We run maintenance crews that go into customers' machine halls to swap cover panels and sealed equipment boxes. They weigh up to 25 kg and two people lift them by hand today, which is costing us backs. I want a hand-guided vacuum lifting arm on wheels that one technician can bring in and work alone. We build our own field kit, so this is for our crews: about 60 a year, easy to repair with ordinary parts, and around €9,000 each in parts and labour.

The loads are airtight, with a flat face of at least 400 x 400 mm, and up to 250 mm thick. Some lie flat, some stand on edge. We have to pick up both, but needn't turn them over in the air. It should take a flat load from the floor and put it on a surface 1.6 m high, and raise it at least 750 mm in one go at about 0.3 m/s. It has to reach 1.1 m ahead of its own base at any point of that lift. At full load and reach I want 1.5 times the moment that would tip it, on a level floor. It must pass a door 1.3 m wide and 2.4 m high (the arm may stick out in front) and weigh under 300 kg for the tail lift.

Every site has compressed air at 6 to 8 bar on 8 mm tube; free power sockets are rare. The halls are dusty but dry. Crews carry a cordless driver with an 8 mm socket, and hex keys. If the air fails the load must stay up, and nobody should be able to let go of it in mid-air. We have our own welding and assembly shop, and the usual subcontractors: foundries, moulders, machinists, sheet metal and tube firms, printing bureaus, heat treaters and coaters.

**Design reasoning**

**What the brief comes down to**

25 kg is 245 N. A 250 mm thick load on a 1.6 m surface puts the cups at 1.85 m, and a thin panel on the floor puts them near zero. A load standing on edge hangs off the side of the gripper, so it also twists it. These three facts, and the tipping moment, shape the machine.

**1. Air for everything**

The cups need air anyway, and sockets are rare. An electric lift would add a battery, charger and controls. Air does the lifting, the gripping and the logic.

**2. A rigid arm, with its height set separately**

A rope hoist on a jib is cheaper, but a rope can't hold a load that hangs off centre. I use a rigid arm: a horizontal link of 880 mm, then a parallelogram forearm of 710 mm that keeps the wrist level. Both swing on vertical axes, so the operator never pushes against gravity.

The forearm moves from 51° below level to 25° above, which gives 710 x (sin 51° + sin 25°) = 852 mm of lift. Covering 1.85 m in one stroke would take a forearm of 1.54 m and about double the lifting moment. Instead the arm rides on a carriage with 1,332 mm of travel.

**3. Ballast that is also the chassis**

The door limits the wheelbase. The castors swivel on a 950 mm square; swung inward, the front pair touches the floor 445 mm ahead of centre.
- Tipping: the load gives 25 x (2.119 - 0.445) = 42 kg·m, and the arm about 20.
- Holding: a plate 800 x 800 x 30 mm weighs 151 kg and gives 151 x 0.445 = 67 kg·m. Column, brackets and hoop add about 37, and an 11 kg steel slab on the plate's rear, centred 0.3 m behind the middle, adds 11 x 0.745 = 8.

That is a ratio of about 1.8. A 250 mm thick load held on edge, pointing outward, has its centre 0.24 m further out and leaves 1.65. Without the slab that would be only just 1.5, with nothing left for weight added ahead. A 20 mm plate would drop the first figure to 1.4; a 40 mm plate would add 50 kg and break the 300 kg limit.

**4. Column and carriage**

The column is 120 x 120 x 8 mm hollow section. With the carriage at the top, load and arm bend it by about 1 mrad, which lowers the cups 2 mm; link, forearm and base plate add their share, still to be worked out. One size 25 profile rail carries two guide blocks 114 mm apart. With the arm ahead they see up to 900 N·m / 0.114 m = 7.9 kN each, against 31.7 kN. With the arm to the side the force acts across the screws, so rail and blocks lie in close grooves whose flanks back the screws up.

A Tr18x4 screw sets the height through a mitre gearbox with an 8 mm hexagon. The crew's driver at 600 rpm moves the carriage 40 mm/s. A motor would cost more and need power. The screw's lead angle is 4.5°, under the friction angle of about 6° for greased bronze on steel, so it locks itself and there is no brake.

**5. Shoulder and elbow**

At full reach the load gives 245 x 1.942 = 476 N·m at the shoulder; with the arm's weight it is about 775, and 835 with a thick load held on edge, outward. On a 40 mm spindle that is 133 MPa, hence 42CrMo4 with a ground 2.5 mm fillet. Two 32908 taper roller bearings stand 79 mm apart between centres and share it at about 10.6 kN each. The elbow uses the same set upside down; its hollow spindle passes the supply air. The link, 100 x 50 x 3 mm hollow section, sees 39 MPa.

Rubber buffers end the shoulder's swing at -110° and +121°, and a hardened pin ends the elbow's at 153° either way. A knob at the shoulder and a screw at the elbow add friction for parking.

**6. Lifting 25 kg on 6 bar**

Level, load and arm ask about 237 N·m at the forearm's pivot. A 63 mm cylinder gives 1,870 N at 6 bar. On its 123 mm lever, less 5 % for seals, that is 219 N·m. A 50 mm bore would give 138, less than the load's own 174. A 1,200 N gas spring in the upper bar takes up the difference. I estimate 4.8 bar at the bottom, 5.5 level and 5.9 at the top.

At 0.3 m/s the piston sweeps about 10 l/min, some 70 l/min of free air. A 6 mm tube brings the supply and 4 mm tubes feed the cylinder.

**7. Air that holds the load**

Rocking the right-hand grip opens one of two plunger valves, raise or lower. Check valves at the cylinder shut the air in at neutral or if the supply fails; a hand bleed lets the load down. A limit valve stops lowering before the piston reaches its end, so a hanging load always rests on air.

The release button gets air only while the lever is held down, above that limit, with the cylinder empty. That happens when the load is standing on something, but also when the arm itself comes down on an obstacle. Both buttons stand on an arm from the head, within reach of the right thumb; on the lever, a hard press on release would also lower the arm.

**8. The gripper**

Four 95 mm cups on a 234 mm square span 329 mm, inside the smallest face. They hold 4 x 350 = 1,400 N at -60 kPa. Each has its own ejector with a non-return valve, so one leaking cup leaves three.

For loads on edge the gripper tilts 90° either way, empty and by hand. A powered tilt would add weight at the worst place, and nobody asked to turn loads. A sprung flat bolt, 18 x 6 mm, latches it. I size this for 25 kg centred 265 mm from the handlebar: 65 N·m, or 6.5 kN on the bolt at 10 mm radius. That calls for a 42CrMo4 bolt in a 7075-T6 housing. The solid 20 mm hook above sees 109 N·m, or 139 MPa.

**Making 60 a year**

Sixty sets don't repay casting or moulding tools.
- Column, link, post and bars: sawn hollow section, drilled in jigs and welded. Bearing bores are finished after welding.
- Brackets, shelf, cheeks, frame: laser cut, bent where needed. The base plate and ballast slab are plasma cut.
- Hubs, head housings, wrist block: milled from solid, with corners that take a cutter.
- Spindles, pins, bosses, clamping discs: turned; the shoulder and elbow spindles' bearing seats and the hardened pins are ground.
- Button pod: sintered PA12, since body, button holes and the arm to the head then come in one piece without a mould.
- Bought: castors, rail, screw, gearbox, bearings, cylinder, gas spring, valves, ejectors, cups, grips.

**Putting it together, and repairing it**

1. Brackets with castors, ballast slab, hoop and column go on the plate.
2. Rail, blocks, screw and carriage follow.
3. The link drops over the shoulder spindle, and the post's spindle drops into the elbow. Each nut is set with a peg socket and locked by an M3 screw.
4. Bars, wrist and gas spring go between the cheeks. A strap holds the spring short while its pin goes in or out.
5. Cylinder, hook, head and gripper go on, then the tubes. They run inside the link and the lower bar and are tied along the hook, with slack for the tilt.
6. Test for leaks, the lowering limit, the dead release button and an overload.

Cups, ejectors and the two lift valves come off with hex keys. The fittings on cups and ejectors, the vacuum valve and the valves on the cylinder also need a spanner.

**Check against the brief**

- 25 kg at 6 bar: missed at the top by estimate. 5.9 bar there leaves almost nothing for pressure loss, so I expect a stall. The bore must grow to 80 mm, which needs 5.9 x (63/80)² = 3.7 bar, with the raising air capped at 8 x (63/80)² = 5 bar, or the arm could pull the trolley over; room for it and the pressure settings for lowering and release must be worked out again, then tested.
- 0.3 m/s: missed near the top with 25 kg at 6 bar, since I expect a stall there. With the 80 mm bore the piston sweeps 16 l/min; the pressure lost in valves and 4 mm tubes must be worked out, then tested.
- 750 mm lift: met by the stroke, 852 mm; with 25 kg at 6 bar it takes the larger bore.
- Floor to a 1.6 m surface with a 250 mm load: met by the travel, though using the whole lift with 25 kg at 6 bar needs the larger bore here too; the cups reach from the floor to 2.08 m. It takes two steps: the lift gives 852 mm, and the driver raises the carriage the other 750 mm or so in about 20 s, with the load hanging.
- 1.1 m ahead of the base: met, 1.30 m at the bottom of the lift, the shortest point.
- Tipping 1.5: about 1.8 by estimate with a flat load, and 1.65 with a thick one on edge, pointing outward; to be tested. The changes listed here add weight ahead: 112 / 1.5 - 68 = 6.7 kg·m is left for them, or 4 kg at the cups.
- Door: met, about 1,155 mm wide with both brake pedals outward, and 2,025 mm high with carriage and forearm lowered.
- Under 300 kg: 276 to 288 kg by estimate with slab and spanners, without the changes listed here; to be weighed with them.
- 400 mm faces, lying or standing: met on size; grip on an upright face depends on friction, to be tested.
- Load stays up without air: to be tested; it holds only as long as the load is airtight.
- No release in mid-air: missed if the arm lands on an obstacle with the load hanging. The release needs a valve at the gripper that opens only when the load's weight is off it; then to be tested.
- Site air: met for the 8 mm tube; 6 bar is too little until the bore grows.
- Crew tools: met for setting the height, with the 8 mm hexagon; missed for some valves and fittings, which need a spanner. Spanners of 5.5, 8, 12, 13, 14 and 16 mm for these and the castor bolts ride in a tool roll strapped to the push hoop.
- €9,000: not costed; parts and labour must be priced before release. The hand-driven screw, stock sections and absence of tooling serve it.
- Dust: filter, seals and wipers guard the air, hubs and guide blocks, but the greased lift screw stands open and needs a cover.
- Brought in by one technician: not shown; the push on up to 300 kg, also over door sills, has to be measured.

Weak spots: there is no vacuum gauge or alarm. Each cup needs a gauge in sight and a whistle that warns of lost vacuum, even when the supply fails. Where both tap the cups' lines, and what air blows the whistle then, must be worked out. A load that peels off in mid-air would let the arm jump, so the forearm needs a hydraulic damper, sized by test to leave the lift its 0.3 m/s. It must brake only the rise: if it braked lowering too, it could carry the load, let the cylinder empty and give the release button air in mid-air. Setting down below the lift's lower limit means lowering the carriage first; that I accept.

The model below doesn't have the larger cylinder, the gripper's release valve, the screw cover, the vacuum warning and the damper yet, and I hold back its release for them. The tool roll with its spanners is loose kit and isn't drawn.

design.py (build123d, millimetres) builds the pieces and their assembly, and ends with product, the parts list, where each made piece names the folder of its shop programs. Its other words: bodies: what moves as one, the first standing still; joins: how the copies of a body hold; joints: a tree, each at 0 in the pose drawn; stops: copies that meet at the end of a range; loops: pins that close a linkage; couples: gears, screws, belts and cables; followers: pushed along until they touch; springs: their two ends; cables: drawn only; order: each copy with the way it comes from, and how far; show: about six seconds of the product at work; carries: the load of its use; yearly: how many are made in a year; spec: the ratings, loads, sizes and flows of such a product; drives: what moves each axis; tools: tool points with their payload; unit: two parts of one bought reducer or screw; tolerances: datums, sizes and fits that matter, by piece. Part 1 of 5:

FILE: design.py
"""Hand-guided pneumatic lifting arm on a wheeled column, with a four-cup vacuum head."""

from functools import cache
from math import acos, asin, atan2, cos, degrees, hypot, radians, sin, sqrt, tan

from build123d import *


SHOULDER_ANGLE, ELBOW_ANGLE, LIFT_ANGLE, WRIST_ANGLE, HEAD_ANGLE = 0, -66.7, -9.5, -11, -15.5
CASTOR_TRAILS = (0, -12, -50, -12)
ELBOW_SWING, SWIVEL, LIFT_TOP, LIFT_BOTTOM = 153, 90, 25, -51  # the elbow meets its stop pin at any lift, before the cylinder comes to the swing tube

# ---- threads: pitch, clearance hole, counterbore
G18, G14 = 9.73, 13.16  # pipe threads G1/8 and G1/4
PITCH = {3: 0.5, 4: 0.7, 5: 0.8, 6: 1, 8: 1.25, 10: 1.5, 12: 1.75, G18: 0.907, G14: 1.337}
CORE = {3: 2.5, 4: 3.3, 5: 4.2, 6: 5, 8: 6.8, 10: 8.5, 12: 10.2, G18: 8.8}
CLEAR = {3: 3.4, 4: 4.5, 5: 5.5, 6: 6.6, 8: 9, 10: 11}
COUNTERBORE = {3: 6, 4: 8, 5: 9, 6: 11, 10: 18}
COUNTERSINK = 2.24  # head of ISO 10642, in thread diameters
LEAD = 0.5  # lead-in chamfer of seats and shaft ends
PRESS = 0.02  # by which the holes of hardened pins are reamed small

# ---- trolley
BASE, BASE_T = 800, 30
BALLAST, BALLAST_X, BALLAST_BOLTS = (180, 390, 20), -300, 300  # on the plate's rear, between the hoop's feet
BRACKET_T, BRACKET_R, BRACKET_W, BRACKET_BEND, BRACKET_RISE, BRACKET_SLOPE = 10, 12, 130, 541, 40, 45
EAR_AT, EAR_R, EAR_HOLE = 672, 74, 28
BRACKET_BOLTS = ((372, 372), (378, 300), (300, 378))
FINGER = ((400, 280, 14), (356, 280, 14), (356, 356, 8))
CASTOR_H, WHEEL_D, WHEEL_W, CASTOR_TRAIL, CASTOR_HOLES, PEDAL_AT = 128, 100, 32, 30, (80, 60), (-62, -28)
DECK = CASTOR_H - BRACKET_RISE
HOOP_X, HOOP_W, HOOP_TOP, HOOP_D, HOOP_WALL, HOOP_R = -383, 456, DECK + 843, 25, 2, 75
FOOT_T, HOOP_BOLT = 12, 35

# ---- column, rail and lift screw
COLUMN, COLUMN_WALL, COLUMN_R = 120, 8, 12
COLUMN_H, CAP_T, BEARING_PLATE_T = 1920, 10, 15
COLUMN_FOOT, COLUMN_BOLTS = 180, 150
COLUMN_Z, COLUMN_TOP = DECK + FOOT_T, DECK + COLUMN_H
COLUMN_L = COLUMN_H - FOOT_T - CAP_T - BEARING_PLATE_T
CAP_BOLTS = ((28, -32), (28, 8))
SCREW_SEAT, SCREW_SEAT_H, SCREW_GROOVE = 27.98, 11, (29.4, 1.3)  # N7 for a ball bearing 6001 under a circlip DIN 472
SCREW_BEARING_H = 8
SCREW_GROOVE_TOP = SCREW_SEAT_H - SCREW_BEARING_H - SCREW_GROOVE[1]
RAIL_W, RAIL_H, RAIL_PITCH, RAIL_HOLES, RAIL_FIRST, RAIL_END = 23, 22, 60, 27, DECK + 310, 25  # profile rail size 25
RAIL_SEAT, BLOCK_SEAT, RAIL_PLAY, BLOCK_PLAY = 1.5, 3, 0.1, 0.15  # rail and blocks lie in close grooves, whose flanks back the screws up when the arm is swung aside
RAIL_X = COLUMN / 2 - RAIL_SEAT
RAIL_ZS = [RAIL_FIRST + k * RAIL_PITCH for k in range(RAIL_HOLES)]
BLOCK_H, BLOCK_W, BLOCK_L, BLOCK_HOLES, BLOCK_ZS = 40, 48, 92, 35, (42, 156)
STOP_D, STOP_T, STOP_SPIGOT = 22, 8, (10.9, 8.5)  # the spigot sits in the rail's counterbore
SCREW_X, SCREW_Y, SCREW_D, SCREW_LEAD, SCREW_END, JOURNAL_D = 79, -47, 18, 4, DECK + 282, 12  # Tr18x4
GEARBOX_Z, GEARBOX_BOLT_Y, GEARBOX_BOLTS = DECK + 238, 28, 36
COUPLING_D, COUPLING_L, COUPLING_SCREWS = 22, 36, 20
NUT_Z, NUT_BLOCK_W, NUT_BLOCK_H, NUT_D, NUT_FLANGE, NUT_BOLTS = 148, 42, 44, 24, 32, (30, 26)

# ---- carriage and shoulder; heights from the top of the shelf
SHOULDER_X, SHELF_Z, SHELF_T, SHELF_R = 177, DECK + 850, 20, 60
CARRIAGE_X, CARRIAGE_T, CARRIAGE_Y, CARRIAGE_TOP = RAIL_X + BLOCK_H - BLOCK_SEAT, 20, (-84, 42), 198
BLOCK_HEADS, NUT_BLOCK_HEADS = 7, 5  # depths of the counterbores
BUFFER_YS, BUFFER_Z, BUFFER_D, BUFFER_H = (-61, 29), 95, 24, 8
FLANGE_D, FLANGE_T, NECK_D, NECK_H = 116, 18, 56, 41
FLANGE_CIRCLE, FLANGE_BORE, FLANGE_HEADS, PILOT_D, PILOT_H = 96, 46, 10.5, 50, 18  # the spindle is pressed in from below, and its head pilots in the shelf

# ---- swing link; both hubs hold two taper roller bearings 32908 on circlips, a seal and a nut M40x1.5
LINK_L, LINK_H, LINK_W, LINK_WALL, LINK_R = 880, 100, 50, 3, 6
HUB_Z, HUB_H, HUB_W, HUB_NOSE, HUB_NOSE_R, HUB_EDGE = 42, 120, 76, 38, 22, 2
HUB_BACK, HUB_KNEE, HUB_NECK, HUB_GAP = 40, 45, 62, HUB_Z - NECK_H
SHOULDER_SPIGOT, ELBOW_SPIGOT = 30, 12  # the longer backs the tube where the buffers strike it
TUBE_PLAY = 1  # a side, round spigots in hollow sections to EN 10219; the welding jig sets them true
PANEL_X, PANEL_SIZE, PANEL_DEEP = 10, (50, 96), 2
SPINDLE_D, SEAL_D, SEAL_H, BEARING_D, BEARING_H = 40, 50, 7, 62, 15
SPINDLE_FILLET = 2.5  # under the seal's ring; 775 N m at full reach give 123 MPa, and 222 in this fillet
BEARING_SEAT, HUB_BORE, CLIP_GROOVE, CLIP_T = SPINDLE_D - 0.02, BEARING_D - 0.04, (65, 2.15), 2  # g6, so that the cones slide on, and P7; grooves for circlips DIN 472
CONE_LOW, CONE_HIGH, THREAD_END, THREAD_L, TAB_T, KEYWAY = 9, 103, 115, 13, 2, (6, 2.5)  # from the hub's sealed face
# Each nut lies sunk in its hub, so it is set from the end with a four-peg socket, and locked from the end by a screw whose tip enters a hole of the keyed washer.
LOCK_NUT_D, LOCK_NUT_H, PEG_SLOT, PEG_CIRCLE = 59, 9, (6, 4), 52  # the slots' width and depth
LOCK_CIRCLE, LOCK_HOLES, LOCK_HEAD = 50, 24, 2.5
LOCK_SCREWS = [(LOCK_CIRCLE / 2 * cos(radians(a)), LOCK_CIRCLE / 2 * sin(radians(a))) for a in (0, 180 + 180 / LOCK_HOLES)]  # either may be used: the bearings are set in steps of 0.03
BRAKE_CAP_D, BRAKE_CAP_T = 68, 6
BRAKE_CONE, BRAKE_DEEP, BRAKE_KEY_D, BRAKE_KEY_PLAY, BRAKE_KEYS = 30, 4, 5, 0.03, ((0, -14), (0, 14))  # the cap wedges into the hub's mouth
ELBOW_CAP_T, ELBOW_CAP_BOLTS = 8, ((32, -26), (32, 26))
GUARD_T, GUARD_R, GUARD_W, GUARD_LEG, GUARD_FOOT, GUARD_BOLTS, FRICTION_L = 4, 6, 40, 136, 26, 40, 20
ELBOW_PIN_D, ELBOW_PIN_DEEP, TONGUE_X, TONGUE_W, TONGUE_Z = 10, 22, (32, 52), 28, 163.5  # a tongue under the clevis meets a pin in the hub
ELBOW_STOP_R = (ELBOW_PIN_D + TONGUE_W) / 2 / sin(radians(ELBOW_SWING))
REGULATOR_X, REGULATOR_Z, REGULATOR, REGULATOR_BOLTS = 122, 128, 40, ((-14, -22), (14, -22))
REGULATOR_PAD, REGULATOR_PAD_DROP = (44, 48, 6), 10
LINK_HOSE_IN, LINK_HOSE_OUT, GROMMET_HOLE = 225, 785, 16

# ---- post and parallelogram; points are (ahead of the elbow, above the shelf)
POST, POST_WALL, POST_R, POST_Z, POST_TOP, POST_PINS, POST_HOSE_Z = 40, 4, 6, 172, 380, (286, 366), 326
COLLAR_D, SHANK_TOP, POST_PORT_Z, POST_PORT_SEAT = 62, 203, 190, 13
AIR_BORE, AIR_BORE_STEPS = 8, (85, 22)  # through the elbow spindle, wider at both ends
BAR_L, BAR_W, BAR_H, BAR_WALL, BAR_R, BAR_TAIL = 710, 40, 30, 2.5, 5, 15
LOWER_PIVOT, PIVOT_STEP = (104, 290), (44, 68)
UPPER_PIVOT = (LOWER_PIVOT[0] + PIVOT_STEP[0], LOWER_PIVOT[1] + PIVOT_STEP[1])
PIN_D, PIN_PLAY, PIN_SEAT, BOSS_D, BOSS_L, BOSS_WELD, BUSH_D = 12, 0.04, 3, 20, 10, 2, 14
CHEEK_IN, CHEEK_T, ROOT_CHEEK_R, ROOT_CHEEK_Z = 21.1, 10, 20, (270, 382)
CHEEK_OUT = CHEEK_IN + CHEEK_T
TRUNNION, TRUNNION_D, TRUNNION_END, TRUNNION_FLAT = (86, 362), 18, 10, 7
ANCHOR, ANCHOR_D, ANCHOR_SLOT, CARRIER_W, CARRIER_H = (119, 324), 8, 6, 2 * CHEEK_IN - 0.1, 16
ROOT_DISC, WRIST_DISC = (36, 6), (40, 5)
STRUT_PIN, STRUT_STROKE, STRUT_NECK, STRUT_TUBE, STRUT_EYE, STRUT_SLOT = 398, 100, 90, 280, 10, (420, 24)
STRUT_L = 450  # the gas spring keeps some stroke at the top of the lift, so the cylinder is the arm's stop
STRUT_D, STRUT_ROD = 22, 10
STRUT_BOSS_D, STRUT_GAP, STRUT_HEADS = 16, STRUT_EYE + 0.6, (10, 3)  # the rod's eye lies between two welded bosses, whose 11.7 long seats take its 1400 N at 7.5 MPa
RIB_D, RIB_WALL, RIB_SPAN = 10, 1.5, (20, 715)
BAR_SUPPLY, BAR_HOSES = 50, (130, 640)  # grommets under the lower bar
LIMIT_X, LIMIT_ENDS, LIMIT_W, LIMIT_H, LIMIT_TIP, LIMIT_STROKE = 108, (-26, 10), 18, 24, 37, 7  # a valve under the lower bar, whose plunger meets the cylinder's eye at the bottom of the lift
LIMIT_BOLTS, LIMIT_HEADS = (-21, -10), 3
CYLINDER_PIVOT, CYLINDER_SHORT, CYLINDER_STROKE, CYLINDER_D, CYLINDER_EYE = (122, 168), 381, 150, 66, 20
CYLINDER_BARREL, CYLINDER_PORTS, PORT_TURN, PISTON_ROD, WIPER, SENSOR_H = (52, 232), (37, 250), 50, 20, (32, 2), 16
CLEVIS_W, CLEVIS_TOP, CLEVIS_R, CLEVIS_SLOT, CLEVIS_KNEE = 32, 214, 12, 16, 66
ROD_PIN, ROD_PIN_D, FORK_L = (490, -54), 16, 64  # fork end ISO 8140, 16 x 32
LUG_L, LUG_W, LUG_T, PAD_T, LUG_BOLTS = 80, 24, 8, 10, 58

# ---- wrist; points from the lower bar's front pivot
WRIST_BOLT, WRIST_DOWELS, WRIST_CHEEK_R = (77, 8), ((61, 11), (86, -6)), (15, 23)
WRIST_X, WRIST_BLOCK_BACK, WRIST_BLOCK_Z = 98, 52, (-20, 18)
WRIST_D, WRIST_BUSH, WRIST_THRUST, WRIST_KNOB_Z = 20, (23, 8), (35, 10), -5.5  # thrust bearing 51104
WRIST_COLLAR_D, WRIST_COLLAR_Z = 41, (22, 32)
WRIST_RING_T = 3  # between the collar and the thrust bearing, over the spindle's fillet
STOP_DISC_D, STOP_DISC_T, STOP_DISC_Z, STOP_DISC_BOLTS = 42, 9, -20.3, [(5.8 * cos(radians(a)), 5.8 * sin(radians(a))) for a in (0, 120, 240)]
STOP_PIN_D, WRIST_STOP_R, WRIST_PIN_DEEP, STOP_SECTOR_H = 6, 17.5, 18.5, 6
RIM_SCREWS, RIM_FLAT, GREASE_PORT = (-45, 45), 20.5, (-60, 13.5)  # the disc's rim screws take a hose clip; direction and height of the thrust bearing's grease plug
HOOK_L, HOOK_D, HOOK_R, HOOK_TOP = 150, 20, 30, 119
HOOK_SOCKETS, HOOK_PLAY = (4, 12), 0.2  # solid bar, welded into both spindles; 25 kg on the tilted gripper give 109 N m, or 139 MPa, at the wrist
HOSE_PLACES = ((11.5, -5.5, 4), (13.5, 0, 6), (11.5, 5.5, 4), (8.3, 9.3, 4))  # along the hook: out from its axis, sideways, diameter
GROMMET_PLACES = ((-1.3, -4.2), (3.3, 0), (-4.4, 0), (-1.3, 4.2))  # the same tubes in a grommet
HEAD_Z, HOOK_TIE = -28, HOOK_TOP - HOOK_R - 10

# ---- head; heights from the top of its cap
SLEEVE_D, SLEEVE_Z = 28, (17, 37)
HEAD_PIN_D, HEAD_STOP_Z, HEAD_STOP_DEEP = WRIST_D, 4, 12
HEAD_COLLAR, HEAD_FLOAT = (32, 14), 0.3  # the head hangs on a thrust bearing 51104 and a cross-pinned collar
HEAD_TAIL_D, HEAD_TAIL_END, HEAD_TAIL_BUSH = 12, -44, (14, 8)
HEAD_W, HEAD_Y, HEAD_CAP_T, CAP_RIB_BACK, CAP_RIB_H = 48, (-22, 29), 10, 15, 7  # the stop pin meets the rib at either end of its swing
HEAD_COLLAR_Z = -HEAD_CAP_T - WRIST_THRUST[1]
HEAD_PIN_END = HEAD_COLLAR_Z - HEAD_COLLAR[1]
HEAD_BORE_Z, COLLAR_PIN_Z = HEAD_PIN_END - HEAD_FLOAT, HEAD_COLLAR_Z - HEAD_COLLAR[1] / 2
HEAD_BOLTS = [(x, y) for x in (-18, 18) for y in (-15, 21)]
CAP_SIDE_SCREWS, HOUSING_SIDE_SCREW, LEVER_SIDE_SCREW = ((9, 1), (-5, -5)), (20, -35), (-17, -88)  # (y, z) on the left side; they take a guard or a hose clip
HOUSING_Z, WINDOW = -83, (13, 4, -49)  # the window's right wall, back wall and roof
VALVE_XS, VALVE_SIZE, VALVE_Z, VALVE_PORT_ZS, VALVE_BOLT, VALVE_STROKE, LONG_BANJO = (-13.5, 3.5), (16, 20, 30), -66, (-58.5, -73.5), 5, 1.2, 11.5
VALVE_SEAL = (7.1, 1.15)  # squeezes an O-ring 4 x 1.5 by 23 %
GALLERY_Y, RISER_X, OUTLET_Z, OUTLET_SEAT, BUTTON_FEED_X = 17, -12, -41, -16, 12  # air passages
LEVER_PIVOT, LEVER_PIVOT_L, LEVER_FRONT = (-5, -93.5), 35, -28
ROCKER_X, ROCKER_Y, ROCKER_H, ROCKER_GAP, ROCKER_LUG = (-21, 26), (-12, 8), 16, 2.5, (13, 18, 4.5)  # its two lugs' inner edge, reach and thickness
# Each lug rests on a sprung tappet that is seated at neutral. With the lever's weight and a valve's spring it takes 2 N m, 11 N at the grip, to leave neutral either way.
TAPPETS, TAPPET_BORE, TAPPET_SEAT, TAPPET_T, TAPPET_NOSE, LEDGE_Z = ((-17, 14), (17, 14)), 9.5, -96, 2.5, 5, -93
SPRING_D, SPRING_WIRE, SPRING_COILS, SPRING_Z, SPRING_PRELOAD = 9, 1.6, 7, (-119, TAPPET_SEAT - TAPPET_T), 4.5  # 106 N each
HOUSING_BOLTS, CLAMP_BOLTS = ((18.5, -18), (18.5, 23), (-18.5, 23)), ((-18.5, -18), (0, -21))  # through the cap into the valve housing, and into the lever housing
HANDLE_Z, ROD_D, HANDLE_PLAY, CLAMP_T, CLAMP_FLOOR = -115, 12, 0.1, 15, 8
HANDLE_D = 14
CLAMP_BELLY = (26, 14, 20)  # the cap is thicker under the bar: widths at the root and the crown, and thickness
TILT_PIN_D, TILT_PIN_L, TILT_ROOM = 4, 8, (31, 5)  # a pin in the bar's hub ends the tilt
# The gripper is tilted only when it is empty, with 2 N m by hand; a sprung flat bolt behind the head then latches it at 0 or 90 degrees either way.
# 25 kg at 265 mm give 65 N m: 6.5 kN on the bolt, 280 MPa of bending in it, 160 MPa on the hub's slot and 110 in the housing.
# A tilted load jams the bolt with 80 N or more for each kilogram, so it can't be drawn by hand until the load is off.
INDEX_ANGLE, INDEX_HUB, INDEX_RECESS, INDEX_WELD, INDEX_FLOOR = 30, (24, 23), (25, 23.4), 2, 7.8
INDEX_BOLT, INDEX_PLAY, INDEX_NOSE, INDEX_TIP, INDEX_TRAVEL = (18, 6), 0.06, 0.25, 8, 4.5
INDEX_SEAT, INDEX_COVER, INDEX_FLANGE, INDEX_CUP, INDEX_SCREWS = 32.5, (32, 13), 3, 13.5, 25
INDEX_SPRING_D, INDEX_WIRE, INDEX_COILS, INDEX_SPRING_L, INDEX_PRELOAD, INDEX_SPRING_BORE = 7.6, 1, 7, 16, 4, 8  # 20 N latched, 43 N drawn
HANDLE_END, HANDLE_R, LEG_X, GRIP_XS, GRIP_L = -236, 21, 45, (-130, 124), 112
LEG_D, LEG_SADDLE, LEG_SLEEVE = 16, 3, (18, 16)  # the left leg's saddle ends so far under the bar's axis; the right leg stands in a sleeve
LEVER_ROD_X, LEVER_THREAD, LEVER_SLEEVE = (11, 230), 42, (54, 15, 14)  # the sleeve's start, diameter and length
POD_X, POD_Y, POD_Z, BUTTON_PITCH, BUTTON_D = 91, 25, (-98.5, -70.5), 25, 22
POD_SIZE, POD_BOLTS, POD_HEADS = (64, 30), ((-26, -8), (26, 8)), 3
POD_ARM_Y, POD_ARM_T, POD_ARM_SCREWS = (11, 29), 12, ((15, -40), (24.5, -40))  # the pod's arm stands behind the lever, which rocks clear of it; screws (y, z) on the head's right side

# ---- gripper
STIRRUP_Z, STIRRUP, STIRRUP_L, STIRRUP_WALL = -163, (20, 35), 20, 2.5
YOKE_Z, YOKE_T, YOKE_D, YOKE_W, SPACER_T, FRAME_T = STIRRUP_Z - STIRRUP[1], 4, 64, 26, 5, 6
FRAME_Z = YOKE_Z - YOKE_T - SPACER_T
YOKE_BOLTS = ((-25, 0), (25, 0), (0, -24), (0, 24))
CUP_SQUARE, CUP_D, CUP_H, CUP_PORT, FRAME_WAIST, FRAME_TIP, SPARE_HOLE = 234, 95, 15, 22, 62, 15, 132
CUP_R = CUP_SQUARE / sqrt(2)
SPOKES = ((45, 1), (135, -1), (225, 1), (315, -1))  # direction, and the side of its vacuum tube
EJECTOR_R, EJECTOR, EJECTOR_BOLTS, EJECTOR_PILOT = 76, (38, 16), ((-11, -4.5), (11, -4.5)), -15.5
DISTRIBUTOR_D, DISTRIBUTOR_FLATS, DISTRIBUTOR_H, DISTRIBUTOR_BOLT = 26, 22, 16, 9
HAT_T, HAT_W, HAT_IN, HAT_H, HAT_END, HAT_BOLT = 2, 12, 15.5, 31, 32, 9.5
VACUUM_VALVE, VACUUM_HEADS = (28, 20, 18), 3

UP = (Align.CENTER, Align.CENTER, Align.MIN)
X, Y, Z = Vector(1, 0, 0), Vector(0, 1, 0), Vector(0, 0, 1)


# ---------------------------------------------------------------- sketches and features
def facing(point, way, x_way=None):
    """A place at point whose z axis looks along way."""
    return Location(Plane(origin=point, x_dir=x_way, z_dir=way))


def turned(x, y, angle):
    a = radians(angle)
    return x * cos(a) - y * sin(a), x * sin(a) + y * cos(a)


def grid(a, b):
    return [(s * a / 2, t * b / 2) for s in (-1, 1) for t in (-1, 1)]


def outline(corners):
    """A face through corners (x, y) or (x, y, radius), anticlockwise."""
    face = Face(Wire.make_polygon([c[:2] for c in corners]))
    for x, y, radius in (c for c in corners if len(c) > 2):
        face = face.fillet_2d(radius, [face.vertices().sort_by_distance((x, y, 0))[0]])
    return face


def belt(circles):
    """The face inside a band drawn taut round circles (x, y, radius), anticlockwise."""
    pairs = list(zip(circles, circles[1:] + circles[:1]))
    normals = [atan2(b[1] - a[1], b[0] - a[0]) - acos((a[2] - b[2]) / hypot(b[0] - a[0], b[1] - a[1])) for a, b in pairs]
    edges = []
    for k, (a, b) in enumerate(pairs):
        start, end = normals[k - 1], normals[k - 1] + (normals[k] - normals[k - 1]) % radians(360)
        rim = [(c[0] + c[2] * cos(t), c[1] + c[2] * sin(t)) for c, t in ((a, start), (a, (start + end) / 2), (a, end), (b, end))]
        if a[2]:
            edges.append(Edge.make_three_point_arc(*rim[:3]))
        edges.append(Edge.make_line(*rim[2:]))
    return Face(Wire(edges))


def half_section(points):
    """Points (radius, z) or (radius, z, fillet) as a face to revolve about the z axis."""
    return Plane.XZ * outline(points)


class Drilling(BasePartObject):
    """A hole down from each place, by its half section."""

    def __init__(self, points):
        super().__init__(Solid.revolve(half_section([(0, 0), *points]), 360, Axis.Z), mode=Mode.SUBTRACT)


def drill_point(d, depth):
    return [(d / 2, -depth), (0, -depth - d / 2 * tan(radians(20)))]


def drilled(d, depth):
    """A blind hole that ends in the drill's point."""
    Drilling([(d / 2, 0), *drill_point(d, depth)])


def plain(d, depth):
    """A through hole, or one with a flat floor."""
    Drilling([(d / 2, 0), (d / 2, -depth), (0, -depth)])


def seat(d, depth):
    """A bored or reamed seat with a lead-in."""
    Drilling([(d / 2 + LEAD, 0), (d / 2, -LEAD), (d / 2, -depth), (0, -depth)])


def tapped(d, depth, core_depth=None):
    """A blind thread, with its core hole three pitches deeper."""
    Drilling([(d / 2, 0), (d / 2, -depth), (CORE[d] / 2, -depth), *drill_point(CORE[d], core_depth or depth + 3 * PITCH[d])])


def countersunk(d, depth):
    rim, hole = COUNTERSINK * d / 2, CLEAR[d] / 2
    Drilling([(rim, 0), (hole, hole - rim), (hole, -depth), (0, -depth)])


def counterbored(d, depth, head=None):
    plain(CLEAR[d], depth)
    plain(COUNTERBORE[d], head or d + 0.5)


def box_section(w, h, wall, r):
    with BuildSketch() as section:
        RectangleRounded(w, h, r)
        RectangleRounded(w - 2 * wall, h - 2 * wall, r - wall, mode=Mode.SUBTRACT)
    return section.sketch


def ring_section(d, bore):
    with BuildSketch() as section:
        Circle(d / 2)
        Circle(bore / 2, mode=Mode.SUBTRACT)
    return section.sketch


def slab(x, y, z, mode=Mode.ADD):
    """A box between pairs of coordinates."""
    with Locations(tuple(sum(pair) / 2 for pair in (x, y, z))):
        Box(*(b - a for a, b in (x, y, z)), mode=mode)


# ---------------------------------------------------------------- trolley
BASE_HOLES = [*(turned(x, y, 90 * k) for k in range(4) for x, y in BRACKET_BOLTS), *grid(COLUMN_BOLTS, COLUMN_BOLTS), *((HOOP_X + HOOP_BOLT, s * HOOP_W / 2) for s in (-1, 1)), *((BALLAST_X, s * BALLAST_BOLTS / 2) for s in (-1, 1))]


def make_base_plate():
    with BuildPart() as plate:
        with BuildSketch():
            RectangleRounded(BASE, BASE, 15)
        extrude(amount=BASE_T)
        with Locations(*BASE_HOLES):
            Hole(10 / 2)  # M10
    return plate.part


def make_ballast_slab():
    length, width, thick = BALLAST
    with BuildPart() as ballast:
        with BuildSketch():
            RectangleRounded(length, width, 8)
        extrude(amount=thick)
        with GridLocations(0, BALLAST_BOLTS, 1, 2):
            Hole(CLEAR[10] / 2)
    return ballast.part


BRACKET_ARCS = 2 * BRACKET_R + BRACKET_T
BRACKET_RAMP = (BRACKET_RISE - BRACKET_ARCS * (1 - cos(radians(BRACKET_SLOPE)))) / sin(radians(BRACKET_SLOPE))
BRACKET_RUN = BRACKET_ARCS * sin(radians(BRACKET_SLOPE)) + BRACKET_RAMP * cos(radians(BRACKET_SLOPE))


def bracket_plan(run):
    """The castor bracket from above, along the trolley's diagonal; run is the length of its crank."""
    finger = [(*turned(x, y, -45), r) for x, y, r in FINGER]
    ear, half = BRACKET_BEND + run, BRACKET_W / 2
    with BuildSketch() as plan:
        add(outline([*finger[::-1], (BRACKET_BEND, -half), (ear, -half), (ear, half), (BRACKET_BEND, half), *((x, -y, r) for x, y, r in finger[:2])]))
        add(belt([(ear, half, 0), (ear, -half, 0), (EAR_AT - BRACKET_RUN + run, 0, EAR_R)]))
        with Locations((EAR_AT - BRACKET_RUN + run, 0)):
            Circle(EAR_HOLE / 2, mode=Mode.SUBTRACT)
    return plan.sketch


def make_castor_bracket():
    knee = tan(radians(BRACKET_SLOPE / 2))
    low, high = BRACKET_BEND + (BRACKET_R + BRACKET_T) * knee, BRACKET_BEND + BRACKET_RUN - BRACKET_R * knee
    with BuildPart() as bracket:
        with BuildSketch(Plane.XZ):
            add(outline([(BASE / 2, 0), (low, 0, BRACKET_R + BRACKET_T), (high, BRACKET_RISE, BRACKET_R), (BASE, BRACKET_RISE), (BASE, BRACKET_RISE + BRACKET_T),
                         (high - BRACKET_T * knee, BRACKET_RISE + BRACKET_T, BRACKET_R + BRACKET_T), (low - BRACKET_T * knee, BRACKET_T, BRACKET_R), (BASE / 2, BRACKET_T)]))
        extrude(amount=BRACKET_W, both=True)
        extrude(bracket_plan(BRACKET_RUN), amount=BRACKET_RISE + BRACKET_T, mode=Mode.INTERSECT)
        with Locations(*(turned(x, y, -45) for x, y in BRACKET_BOLTS)):
            Hole(CLEAR[10] / 2)
        with Locations(Location((EAR_AT, 0, 0), -45)), GridLocations(*CASTOR_HOLES, 2, 2):
            Hole(8 / 2)  # M8, for a castor plate with 80 x 60 holes
    return bracket.part


HOOP_H = HOOP_TOP - COLUMN_Z


def make_push_hoop():
    with BuildPart() as hoop:
        with BuildLine(Plane.YZ):
            FilletPolyline((0, 0), (0, HOOP_H), (HOOP_W, HOOP_H), (HOOP_W, 0), radius=HOOP_R)
        sweep(ring_section(HOOP_D, HOOP_D - 2 * HOOP_WALL))
    return hoop.part


def make_hoop_foot():
    with BuildPart() as foot:
        with BuildSketch(), Locations((HOOP_BOLT / 2, 0)):
            RectangleRounded(HOOP_BOLT + 36, 40, 6)
        extrude(amount=FOOT_T)
        Hole(12 / 2)  # vents the tube
        with Locations((HOOP_BOLT, 0)):
            Hole(CLEAR[10] / 2)
    return foot.part


# ---------------------------------------------------------------- column and carriage
def make_column():
    with BuildPart() as column:
        extrude(box_section(COLUMN, COLUMN, COLUMN_WALL, COLUMN_R), amount=COLUMN_L)
        slab((RAIL_X, COLUMN / 2), (-(RAIL_W + RAIL_PLAY) / 2, (RAIL_W + RAIL_PLAY) / 2), (0, COLUMN_L), Mode.SUBTRACT)
        with Locations(*(facing((COLUMN / 2, 0, z - COLUMN_Z), X) for z in RAIL_ZS)):
            plain(6, COLUMN_WALL)  # M6
        with Locations(*(facing((COLUMN / 2, SCREW_Y + GEARBOX_BOLT_Y, GEARBOX_Z - COLUMN_Z + s * GEARBOX_BOLTS / 2), X) for s in (-1, 1))):
            plain(5, COLUMN_WALL)  # M5
    return column.part


def make_column_foot():
    with BuildPart() as foot:
        with BuildSketch():
            RectangleRounded(COLUMN_FOOT, COLUMN_FOOT, 8)
            Circle(20, mode=Mode.SUBTRACT)  # vents the column
        extrude(amount=FOOT_T)
        with GridLocations(COLUMN_BOLTS, COLUMN_BOLTS, 2, 2):
            Hole(CLEAR[10] / 2)
    return foot.part


def make_column_cap():
    with BuildPart() as cap:
        with BuildSketch():
            RectangleRounded(COLUMN - COLUMN_WALL, COLUMN - COLUMN_WALL, COLUMN_R - COLUMN_WALL / 2)
        extrude(amount=CAP_T)
        with Locations(*CAP_BOLTS):
            Hole(8 / 2)  # M8
    return cap.part


def make_bearing_plate():
    with BuildPart() as plate:
        with BuildSketch():
            add(belt([(*CAP_BOLTS[1], 14), (*CAP_BOLTS[0], 14), (SCREW_X, SCREW_Y, 22)]))
        extrude(amount=BEARING_PLATE_T)
        with Locations(*CAP_BOLTS):
            Hole(CLEAR[8] / 2)
        with Locations((SCREW_X, SCREW_Y, BEARING_PLATE_T)):
            seat(SCREW_SEAT, SCREW_SEAT_H)
            plain(24, BEARING_PLATE_T)
            with Locations((0, 0, -SCREW_GROOVE_TOP)):
                plain(*SCREW_GROOVE)
    return plate.part


def make_rail_stop():
    r, hole, spigot, low = STOP_D / 2, CLEAR[6] / 2, STOP_SPIGOT[0] / 2, -STOP_SPIGOT[1]
    with BuildPart() as stop:
        revolve(half_section([(hole, low), (spigot - LEAD, low), (spigot, low + LEAD), (spigot, 0), (r, 0), (r, STOP_T - LEAD), (r - LEAD, STOP_T), (hole, STOP_T)]))
    return stop.part


def make_coupling():
    r, bore, half = COUPLING_D / 2, JOURNAL_D / 2, COUPLING_L / 2
    with BuildPart() as coupling:
        revolve(half_section([(bore, -half + LEAD), (bore + LEAD, -half), (r - 1, -half), (r, 1 - half), (r, half - 1), (r - 1, half), (bore + LEAD, half), (bore, half - LEAD)]))
        with Locations(*(facing((r, 0, s * COUPLING_SCREWS / 2), X) for s in (-1, 1))):
            plain(5, r)  # M5
    return coupling.part


NUT_BLOCK_FACE = CARRIAGE_X - SCREW_X


def make_nut_block():
    with BuildPart() as block:
        with BuildSketch():
            RectangleRounded(2 * NUT_BLOCK_FACE, NUT_BLOCK_W, 2)
        extrude(amount=NUT_BLOCK_H / 2, both=True)
        with Locations(facing((0, 0, -NUT_BLOCK_H / 2), -Z)):
            seat(NUT_D, NUT_BLOCK_H)
        with Locations(*(facing((NUT_BLOCK_FACE, y, z), X) for y, z in grid(*NUT_BOLTS))):
            tapped(5, 12)
        with Locations(facing((0, -NUT_BLOCK_W / 2, 0), -Y)):
            plain(5, NUT_BLOCK_W / 2)  # M5, locks the nut
    return block.part


BLOCK_BOLTS = [(y, z + at) for at in BLOCK_ZS for y, z in grid(BLOCK_HOLES, BLOCK_HOLES)]
NUT_BLOCK_BOLTS = [(SCREW_Y + y, NUT_Z + z) for y, z in grid(*NUT_BOLTS)]


def make_carriage_plate():
    left, right = CARRIAGE_Y
    with BuildPart() as plate:
        with BuildSketch():
            add(outline([(left, -SHELF_T), (right, -SHELF_T), (right, CARRIAGE_TOP, 4), (left, CARRIAGE_TOP, 4)]))
        extrude(amount=CARRIAGE_T)
        slab((-(BLOCK_W + BLOCK_PLAY) / 2, (BLOCK_W + BLOCK_PLAY) / 2), (-SHELF_T, CARRIAGE_TOP), (0, BLOCK_SEAT), Mode.SUBTRACT)
        with Locations((0, 0, CARRIAGE_T)):
            with Locations(*BLOCK_BOLTS):
                counterbored(6, CARRIAGE_T, BLOCK_HEADS)
            with Locations(*NUT_BLOCK_BOLTS):
                counterbored(5, CARRIAGE_T, NUT_BLOCK_HEADS)
            with Locations(*((y, BUFFER_Z) for y in BUFFER_YS)):
                plain(6, CARRIAGE_T)  # M6
    return plate.part


SHELF_BACK = CARRIAGE_X + CARRIAGE_T - SHOULDER_X
FLANGE_BOLTS = [turned(FLANGE_CIRCLE / 2, 0, 45 + 90 * k) for k in range(4)]


def make_shelf():
    """As welded: the welder grinds a double bevel on its back edge and fills it through, flush. 796 N m give 95 MPa in shelf, weld and carriage plate."""
    with BuildPart() as shelf:
        with BuildSketch():
            add(belt([(SHELF_BACK, CARRIAGE_Y[1], 0), (SHELF_BACK, CARRIAGE_Y[0], 0), (0, 0, SHELF_R)]))
        extrude(amount=-SHELF_T)
        seat(PILOT_D, SHELF_T)
        with Locations(*(facing((x, y, -SHELF_T), -Z) for x, y in FLANGE_BOLTS)):
            counterbored(10, SHELF_T, FLANGE_HEADS)
    return shelf.part


# ---------------------------------------------------------------- shoulder, swing link and elbow
def make_shoulder_flange():
    r, neck, bore = FLANGE_D / 2, NECK_D / 2, FLANGE_BORE / 2
    with BuildPart() as flange:
        revolve(half_section([(bore + LEAD, 0), (r - 1, 0), (r, 1), (r, FLANGE_T, 3), (neck, FLANGE_T, 4), (neck, NECK_H - 1), (neck - 1, NECK_H), (bore, NECK_H), (bore, LEAD)]))
        with Locations(*FLANGE_BOLTS):
            Hole(10 / 2)  # M10
    return flange.part


SPINDLE_SEATS = ((SPINDLE_FILLET - HUB_GAP, CONE_LOW + BEARING_H + 3), (CONE_HIGH - BEARING_H - 3, CONE_HIGH - 2))
SPINDLE_MIDDLE, SPINDLE_SHOULDER = SPINDLE_D - 0.5, FLANGE_BORE - 0.6


def keyway():
    """The slot for the tab washer's tongue, in a spindle whose hub starts at z = 0."""
    with BuildSketch(Plane.YZ.offset(SPINDLE_D / 2 - KEYWAY[1])) as slot:
        with Locations((0, CONE_HIGH - KEYWAY[0])):
            SlotCenterPoint((0, 20), (0, KEYWAY[0] / 2), KEYWAY[0])
    return slot.sketch


def spindle_shaft(stock=0):
    """Half section from the filleted shoulder to the thread's end: seats with this stock on them, a relieved middle, M40x1.5."""
    r, middle, thread = BEARING_SEAT / 2 + stock, SPINDLE_MIDDLE / 2, SPINDLE_D / 2
    (_, low), (high, end) = SPINDLE_SEATS
    return [(SPINDLE_SHOULDER / 2, -HUB_GAP), (r, -HUB_GAP, SPINDLE_FILLET), (r, low), (middle, low + 1), (middle, high - 1), (r, high), (r, end), (thread, end + 0.5), (thread, THREAD_END - 1.2), (thread - 1.2, THREAD_END)]


def make_shoulder_spindle(stock=0):
    press, pilot, end = FLANGE_BORE / 2 + 0.025, PILOT_D / 2 - 0.025, -HUB_Z - PILOT_H
    with BuildPart() as spindle:
        revolve(half_section([(0, end), (pilot - 1, end), (pilot, end + 1), (pilot, -HUB_Z), (press, -HUB_Z), (press, -HUB_GAP - 1.5), *spindle_shaft(stock), (0, THREAD_END)]))
        extrude(keyway(), amount=KEYWAY[1] + stock, mode=Mode.SUBTRACT)
        with Locations((0, 0, THREAD_END)):
            tapped(8, 20)
            with Locations(*BRAKE_KEYS):
                drilled(BRAKE_KEY_D - PRESS, 11)
    return spindle.part


def make_seal_ring():
    """Bridges the spindle's fillet, carries the first cone, and is the seal's land."""
    r, bore, relief = SEAL_D / 2, SPINDLE_D / 2 + 0.03, SPINDLE_FILLET + 0.5
    with BuildPart() as ring:
        revolve(half_section([(bore + relief, -HUB_GAP), (r, -HUB_GAP), (r, CONE_LOW - 2), (r - 0.7, CONE_LOW), (bore, CONE_LOW), (bore, relief - HUB_GAP)]))
    return ring.part


def make_tab_washer():
    """Its tab lies in the spindle's slot; the nut's lock screw enters one of its holes."""
    with BuildPart() as washer:
        with BuildSketch():
            Circle(LOCK_NUT_D / 2)
            Circle(SPINDLE_D / 2 + 0.15, mode=Mode.SUBTRACT)
            with Locations((SPINDLE_D / 2 - KEYWAY[1] + 0.3, 0)):
                Rectangle(2 * KEYWAY[1], KEYWAY[0] - 0.3, align=(Align.MIN, Align.CENTER))
            with PolarLocations(LOCK_CIRCLE / 2, LOCK_HOLES):
                Circle(CLEAR[3] / 2, mode=Mode.SUBTRACT)
        extrude(amount=TAB_T)
    return washer.part


def peg_slots():
    with BuildSketch() as slots, PolarLocations(PEG_CIRCLE / 2 + PEG_SLOT[0] / 2, 4, 45):
        SlotCenterToCenter(PEG_SLOT[0], PEG_SLOT[0])
    return slots.sketch


def make_slotted_nut(bore=SPINDLE_D):
    r = LOCK_NUT_D / 2
    with BuildPart() as nut:
        revolve(half_section([(bore / 2, 0), (r - LEAD, 0), (r, LEAD), (r, LOCK_NUT_H - LEAD), (r - LEAD, LOCK_NUT_H), (bore / 2, LOCK_NUT_H)]))  # M40x1.5
        extrude(Plane.XY.offset(LOCK_NUT_H) * peg_slots(), amount=-PEG_SLOT[1], mode=Mode.SUBTRACT)
        with Locations(*((x, y, LOCK_NUT_H) for x, y in LOCK_SCREWS)):
            plain(3, LOCK_NUT_H)  # M3
            plain(COUNTERBORE[3], LOCK_HEAD)
    return nut.part


def brake_cone(deep):
    """The cone's point so far under the hub's top."""
    return BRAKE_CAP_D / 2 - deep * tan(radians(BRAKE_CONE)), -deep


def make_brake_cap():
    r, hole = BRAKE_CAP_D / 2, CLEAR[8] / 2
    with BuildPart() as cap:
        revolve(half_section([(hole, -BRAKE_DEEP), brake_cone(BRAKE_DEEP), (r, 0), (r, BRAKE_CAP_T - 3), (r - 3, BRAKE_CAP_T), (hole, BRAKE_CAP_T)]))
        with Locations(*(facing((x, y, -BRAKE_DEEP), -Z) for x, y in BRAKE_KEYS)):
            drilled(BRAKE_KEY_D + BRAKE_KEY_PLAY, 6.5)  # keys it to the spindle
    return cap.part


def hub_plan(*back):
    return outline([(-HUB_NOSE, HUB_W / 2, HUB_NOSE_R), (-HUB_NOSE, -HUB_W / 2, HUB_NOSE_R), *((x, -y, *r) for x, y, *r in back), *back[::-1]])


def hub_blank(spigot):
    """A hub with its sealed face on z = 0 and its spigot for the swing tube toward +x."""
    end, wide, high = HUB_NECK + spigot, LINK_W / 2 - LINK_WALL - TUBE_PLAY, LINK_H / 2 - LINK_R - 0.5
    side = [(HUB_KNEE, HUB_H / 2, 6), (HUB_NECK, LINK_H / 2), (HUB_NECK, high), (end - 1, high), (end, high - 1)]
    with BuildPart() as hub:
        extrude(hub_plan((HUB_BACK, HUB_W / 2, 6), (HUB_NECK, LINK_W / 2)), amount=HUB_H)
        fillet([edge for edge in hub.edges().filter_by(Plane.XY) if edge.center().X < HUB_NECK - 1], HUB_EDGE)
        extrude(outline([(HUB_NECK, -wide), (end - 1, -wide), (end, 1 - wide), (end, wide - 1), (end - 1, wide), (HUB_NECK, wide)]), amount=HUB_H)
        with BuildSketch(Plane.XZ), Locations((0, HUB_H / 2)):
            add(outline([(-HUB_NOSE - 1, HUB_H / 2), (-HUB_NOSE - 1, -HUB_H / 2), *((x, -z, *r) for x, z, *r in side), *side[::-1]]))
        extrude(amount=HUB_W, both=True, mode=Mode.INTERSECT)
        with BuildSketch(*(Plane((PANEL_X, s * HUB_W / 2, HUB_H / 2), X, -s * Y) for s in (-1, 1))):
            RectangleRounded(*PANEL_SIZE, 7)
        extrude(amount=PANEL_DEEP, mode=Mode.SUBTRACT)
        with Locations(facing((0, 0, 0), -Z), (0, 0, HUB_H)):
            seat(HUB_BORE, HUB_H / 2)
        with Locations(facing((0, 0, CONE_LOW + BEARING_H), -Z), (0, 0, CONE_HIGH - BEARING_H)):
            plain(*CLIP_GROOVE)
    return hub.part


def make_shoulder_hub():
    with BuildPart() as hub:
        add(hub_blank(SHOULDER_SPIGOT))
        with Locations((0, 0, HUB_H)):
            Drilling([brake_cone(0), brake_cone(2 * BRAKE_DEEP), (0, -2 * BRAKE_DEEP)])
    return hub.part


def make_elbow_hub():
    with BuildPart() as hub:
        add(hub_blank(ELBOW_SPIGOT))
        with Locations(facing((ELBOW_STOP_R, 0, 0), -Z)):
            drilled(ELBOW_PIN_D - PRESS, ELBOW_PIN_DEEP + 1)
        with Locations(*((x, y, HUB_H) for x, y in ELBOW_CAP_BOLTS)):
            tapped(5, 12)
        with Locations(facing((-HUB_NOSE, 0, HUB_H / 2), -X, Z)):
            plain(8, HUB_NOSE)  # M8, friction screw
            with GridLocations(GUARD_BOLTS, 0, 2, 1):
                plain(5, HUB_NOSE)  # M5
    return hub.part


LINK_Z = HUB_Z + HUB_H / 2


def make_swing_tube():
    with BuildPart() as tube:
        extrude(Plane.YZ.offset(HUB_NECK) * box_section(LINK_W, LINK_H, LINK_WALL, LINK_R), amount=LINK_L - 2 * HUB_NECK)
        with Locations(facing((LINK_HOSE_IN, LINK_W / 2, REGULATOR_Z - LINK_Z), Y), facing((LINK_HOSE_OUT, 0, -LINK_H / 2), -Z)):
            plain(GROMMET_HOLE, LINK_WALL)
    return tube.part


def make_regulator_pad():
    wide, high, thick = REGULATOR_PAD
    with BuildPart() as pad:
        with BuildSketch(), Locations((0, -REGULATOR_PAD_DROP)):
            RectangleRounded(wide, high, 3)
        extrude(amount=thick)
        with Locations(*REGULATOR_BOLTS):
            Hole(4 / 2)  # M4
    return pad.part


HUB_TOP, SPINDLE_NOSE = HUB_Z + HUB_H, HUB_H + ELBOW_CAP_T


def make_elbow_spindle(stock=0):
    """Hangs in the elbow hub, z pointing down from the hub's top; the supply air runs up its bore."""
    shank, top, collar = POST / 2 - POST_WALL - TUBE_PLAY, HUB_TOP - SHANK_TOP, HUB_TOP - POST_Z
    with BuildPart() as spindle:
        revolve(half_section([(0, top), (shank - 1, top), (shank, top + 1), (shank, collar), (COLLAR_D / 2 - 1, collar), (COLLAR_D / 2, collar + 1), (COLLAR_D / 2, -HUB_GAP), *spindle_shaft(stock),
                              (10, THREAD_END), (10, SPINDLE_NOSE - LEAD), (10 - LEAD, SPINDLE_NOSE), (0, SPINDLE_NOSE)]))
        extrude(keyway(), amount=KEYWAY[1] + stock, mode=Mode.SUBTRACT)
        Hole(AIR_BORE / 2)
        for end, depth in zip((facing((0, 0, top), -Z), (0, 0, SPINDLE_NOSE)), AIR_BORE_STEPS):
            with Locations(end):
                tapped(G18, 8, depth)
        with Locations(facing((shank, 0, HUB_TOP - POST_PORT_Z), X)):
            plain(17, shank - POST_PORT_SEAT)
            plain(G18, shank)
    return spindle.part


def make_elbow_cap():
    with BuildPart() as cap:
        extrude(hub_plan((HUB_BACK, HUB_W / 2, 6)), amount=ELBOW_CAP_T)
        Hole(20.5 / 2)
        with Locations(*((x, y, ELBOW_CAP_T) for x, y in ELBOW_CAP_BOLTS)):
            counterbored(5, ELBOW_CAP_T, 5)
    return cap.part


GUARD_TOP = HUB_H / 2 - 2


def make_elbow_guard():
    """Lies on the hub's nose on z = 0, x running down it from the friction screw."""
    heel = GUARD_LEG - GUARD_TOP
    with BuildPart() as guard:
        with BuildSketch(Plane.XZ):
            add(outline([(-GUARD_TOP, 0), (heel - GUARD_T, 0, GUARD_R), (heel - GUARD_T, GUARD_T - GUARD_FOOT), (heel, GUARD_T - GUARD_FOOT), (heel, GUARD_T, GUARD_R + GUARD_T), (-GUARD_TOP, GUARD_T)]))
        extrude(amount=GUARD_W / 2, both=True)
        Hole(CLEAR[8] / 2)
        with GridLocations(GUARD_BOLTS, 0, 2, 1):
            Hole(CLEAR[5] / 2)
    return guard.part


# ---------------------------------------------------------------- post and parallelogram
def make_post():
    with BuildPart() as post:
        extrude(Plane.XY.offset(POST_Z) * box_section(POST, POST, POST_WALL, POST_R), amount=POST_TOP - POST_Z)
        with Locations(*(facing((0, 0, z), Y) for z in POST_PINS)):
            Hole(PIN_D / 2)
        with Locations(facing((0, 0, POST_HOSE_Z), X)):
            Hole(GROMMET_HOLE / 2)  # supply hose
        with Locations(facing((-POST / 2, 0, POST_PORT_Z), -X)):
            plain(18, POST_WALL)
    return post.part


def make_cylinder_clevis():
    """Welded on the post and its collar; the tongue underneath ends the elbow's swing."""
    back, ahead = POST / 2, CYLINDER_PIVOT[0]
    with BuildPart() as clevis:
        with BuildSketch(Plane.XZ):
            add(belt([(back, CLEVIS_TOP, 0), (back, POST_Z, 0), (CLEVIS_KNEE, POST_Z, 0), (*CYLINDER_PIVOT, CLEVIS_R)]))
        extrude(amount=CLEVIS_W / 2, both=True)
        slab(TONGUE_X, (-TONGUE_W / 2, TONGUE_W / 2), (TONGUE_Z, POST_Z))
        slab((ahead - CLEVIS_SLOT, ahead + CLEVIS_R), (-CYLINDER_EYE / 2 - 0.2, CYLINDER_EYE / 2 + 0.2), (CYLINDER_PIVOT[1] - CLEVIS_R, CLEVIS_TOP), Mode.SUBTRACT)
        with Locations(facing((CYLINDER_PIVOT[0], -CLEVIS_W / 2, CYLINDER_PIVOT[1]), -Y)):
            seat(PIN_D, CLEVIS_W)
    return clevis.part


def pin_seats(points):
    """In a cheek: a seat for each pivot pin inside, and its countersunk screw outside."""
    with Locations(*((x, y, CHEEK_T) for x, y in points)):
        countersunk(6, CHEEK_T)
    with Locations(*(facing((x, y, 0), -Z) for x, y in points)):
        seat(PIN_D, PIN_SEAT)

ROOT_PINS = [*((0, z) for z in POST_PINS), LOWER_PIVOT, UPPER_PIVOT]
WRIST_PINS = [(0, 0), PIVOT_STEP]


def make_root_cheek_right():
    (low, high), r = ROOT_CHEEK_Z, ROOT_CHEEK_R
    with BuildPart() as cheek:
        with BuildSketch():
            add(belt([(6 - POST / 2, low + 6, 6), (*LOWER_PIVOT, r), (UPPER_PIVOT[0] + 2, high - r, r), (6 - POST / 2, high - 6, 6)]))
            with Locations((ANCHOR[0], ANCHOR[1] + ANCHOR_SLOT / 2)):
                SlotCenterToCenter(ANCHOR_SLOT, ANCHOR_D + 0.1, rotation=90, mode=Mode.SUBTRACT)  # under its disc
        extrude(amount=CHEEK_T)
        pin_seats(ROOT_PINS)
        with Locations(facing((*TRUNNION, 0), -Z)):
            seat(TRUNNION_END, CHEEK_T)
    return cheek.part


def make_root_cheek_left():
    with BuildPart() as cheek:
        add(make_root_cheek_right())
        mirror(about=Plane.XY, mode=Mode.REPLACE)
    return cheek.part


def tapped_pin(points, half, thread, depth):
    """A pin that is the same at both ends, each tapped; points are its half section from the middle out."""
    with BuildPart() as pin:
        revolve(half_section([(0, -half), *((r, -z) for r, z in points[::-1]), *points, (0, half)]))
        with Locations((0, 0, half), facing((0, 0, -half), -Z)):
            tapped(thread, depth)
    return pin.part


def make_pivot_pin():
    r, half = (PIN_D - PIN_PLAY) / 2, CHEEK_IN + PIN_SEAT
    return tapped_pin([(r, half - LEAD), (r - LEAD, half)], half, 6, 12)


def make_anchor_pin():
    r, half = (ANCHOR_D - PIN_PLAY) / 2, CHEEK_OUT - 0.3
    return tapped_pin([(r, half - 0.3), (r - 0.3, half)], half, 5, 12)


def make_trunnion():
    r, end, shoulder, half = TRUNNION_D / 2, (TRUNNION_END - PIN_PLAY) / 2, CHEEK_IN - 0.1, CHEEK_OUT - 0.3
    with BuildPart() as trunnion:
        add(tapped_pin([(r, shoulder - LEAD), (r - LEAD, shoulder), (end, shoulder), (end, half - LEAD), (end - LEAD, half)], half, 5, 12))
        for flat in ((TRUNNION_FLAT, r), (-r, -TRUNNION_FLAT)):  # for the knob and its nut
            slab((-r, r), flat, (-8, 8), Mode.SUBTRACT)
        with Locations(facing((0, 0, 0), Y)):
            Hole(8.5 / 2)
    return trunnion.part


def carrier_fork():
    """The gap that takes the gas spring's eye."""
    with BuildSketch() as gap, Locations((-CARRIER_H / 2 - 4, 0)):
        RectangleRounded(40, STRUT_GAP, 4.5, align=(Align.MIN, Align.CENTER))
    return gap.sketch


def make_spring_carrier():
    """The balance knob, captive in the trunnion, moves it along the cheeks' slots; the discs' screws then clamp the cheeks on it."""
    screw, r = TRUNNION[0] - ANCHOR[0], CARRIER_H / 2
    with BuildPart() as carrier:
        with BuildSketch(Plane.XZ):
            add(belt([(screw - 10, r, 0), (screw - 10, -r, 0), (0, 0, r)]))
        extrude(amount=CARRIER_W / 2, both=True)
        extrude(carrier_fork(), amount=r, both=True, mode=Mode.SUBTRACT)
        with Locations(facing((0, -CARRIER_W / 2, 0), -Y)):
            seat(ANCHOR_D, CARRIER_W)
        with Locations((screw, 0)):
            Hole(8 / 2)  # M8
    return carrier.part


def clamp_disc(d, t, screw):
    with BuildPart() as disc:
        revolve(half_section([(0, 0), (d / 2, 0), (d / 2, t - LEAD), (d / 2 - LEAD, t), (0, t)]))
        with Locations((0, 0, t)):
            countersunk(screw, t)
    return disc.part


def make_root_disc():
    return clamp_disc(*ROOT_DISC, 5)


def make_wrist_disc():
    return clamp_disc(*WRIST_DISC, 6)


def bar_blank():
    with BuildPart() as bar:
        extrude(Plane.YZ.offset(-BAR_TAIL) * box_section(BAR_W, BAR_H, BAR_WALL, BAR_R), amount=BAR_L + 2 * BAR_TAIL)
        with Locations(*(facing((x, side * BAR_W / 2, 0), side * Y) for x in (0, BAR_L) for side in (-1, 1))):
            CounterSinkHole(BOSS_D / 2, BOSS_D / 2 + BOSS_WELD, BAR_W / 4, 90)  # takes the boss's weld, which is dressed flush
    return bar.part


def make_lower_bar():
    with BuildPart() as bar:
        add(bar_blank())
        with Locations(*(facing((x, 0, -BAR_H / 2), -Z) for x in (BAR_SUPPLY, *BAR_HOSES))):
            plain(GROMMET_HOLE, BAR_WALL)
        with Locations(*(facing((LIMIT_X + x, 0, -BAR_H / 2), -Z) for x in LIMIT_BOLTS)):
            plain(3, BAR_WALL)  # M3
    return bar.part


def make_upper_bar():
    with BuildPart() as bar:
        add(bar_blank())
        with BuildSketch(Plane.XY.offset(-BAR_H / 2)):  # the gas spring passes here
            SlotCenterPoint(((STRUT_SLOT[0] - 40) / 2, 0), (STRUT_SLOT[0] - STRUT_SLOT[1] / 2, 0), STRUT_SLOT[1])
        extrude(amount=BAR_WALL, mode=Mode.SUBTRACT)
        with Locations(*(facing((STRUT_PIN, side * BAR_W / 2, 0), side * Y) for side in (-1, 1))):
            CounterSinkHole(STRUT_BOSS_D / 2, STRUT_BOSS_D / 2 + BOSS_WELD, BAR_W / 4, 90)
    return bar.part


def make_bar_boss():
    r, bore = BOSS_D / 2 - 0.05, BUSH_D / 2
    with BuildPart() as boss:
        revolve(half_section([(bore, -BOSS_L), (r - LEAD, -BOSS_L), (r, LEAD - BOSS_L), (r, 0), (bore + LEAD, 0), (bore, -LEAD)]))
    return boss.part


STRUT_BOSS_L, STRUT_PIN_END = (BAR_W - STRUT_GAP) / 2, BAR_W / 2 - STRUT_HEADS[1] + 0.2


def make_strut_boss():
    r, bore, (head, deep) = STRUT_BOSS_D / 2 - 0.05, ANCHOR_D / 2, STRUT_HEADS
    with BuildPart() as boss:
        revolve(half_section([(bore, -STRUT_BOSS_L), (r - LEAD, -STRUT_BOSS_L), (r, LEAD - STRUT_BOSS_L), (r, 0), (head / 2, 0), (head / 2, -deep), (bore, -deep)]))
    return boss.part


def make_strut_pin():
    """A screw is tightened on each end; the heads keep it in the bosses without drawing the bar's walls together."""
    r = (ANCHOR_D - PIN_PLAY) / 2
    return tapped_pin([(r, STRUT_PIN_END - 0.3), (r - 0.3, STRUT_PIN_END)], STRUT_PIN_END, 5, 10)


def make_bar_rib():
    with BuildPart() as rib:
        extrude(Plane.YZ * ring_section(RIB_D, RIB_D - 2 * RIB_WALL), amount=RIB_SPAN[1] - RIB_SPAN[0])
    return rib.part


def make_lug_pad():
    with BuildPart() as pad:
        with BuildSketch():
            RectangleRounded(LUG_L + 6, LUG_W, 3)
        extrude(amount=PAD_T)
        with GridLocations(LUG_BOLTS, 0, 2, 1):
            Hole(8 / 2)  # M8
    return pad.part


LUG_DROP = -ROD_PIN[1] - BAR_H / 2 - PAD_T


def make_rod_lug():
    """Its base lies on z = 0, its tongue stands up toward the cylinder's fork."""
    with BuildPart() as lug:
        slab((-LUG_L / 2, LUG_L / 2), (-LUG_W / 2, LUG_W / 2), (0, LUG_T))
        with BuildSketch(Plane.XZ):
            add(belt([(-14, LUG_T, 0), (14, LUG_T, 0), (0, LUG_DROP, 14)]))
        extrude(amount=ROD_PIN_D / 2 - 0.2, both=True)
        with Locations(facing((0, 0.2 - ROD_PIN_D / 2, LUG_DROP), -Y)):
            seat(ROD_PIN_D, ROD_PIN_D)
        with Locations((0, 0, LUG_T)), GridLocations(LUG_BOLTS, 0, 2, 1):
            countersunk(8, LUG_T)
    return lug.part


# ---------------------------------------------------------------- wrist
def make_wrist_cheek_right():
    with BuildPart() as cheek:
        with BuildSketch():
            add(belt([(0, 0, WRIST_CHEEK_R[0]), (*WRIST_BOLT, WRIST_CHEEK_R[1]), (*PIVOT_STEP, WRIST_CHEEK_R[0])]))
        extrude(amount=CHEEK_T)
        pin_seats(WRIST_PINS)
        with Locations(WRIST_BOLT):
            Hole(CLEAR[6] / 2)
        with Locations(*(facing((x, y, 0), -Z) for x, y in WRIST_DOWELS)):
            seat(5, CHEEK_T)
    return cheek.part


def make_wrist_cheek_left():
    with BuildPart() as cheek:
        add(make_wrist_cheek_right())
        mirror(about=Plane.XY, mode=Mode.REPLACE)
    return cheek.part


WRIST_RING_Z = WRIST_COLLAR_Z[0] - WRIST_RING_T
WRIST_THRUST_Z = WRIST_RING_Z - WRIST_THRUST[1]
GREASE_WAY, RIM_WAYS = Vector(*turned(1, 0, GREASE_PORT[0])), [Vector(*turned(1, 0, angle)) for angle in RIM_SCREWS]
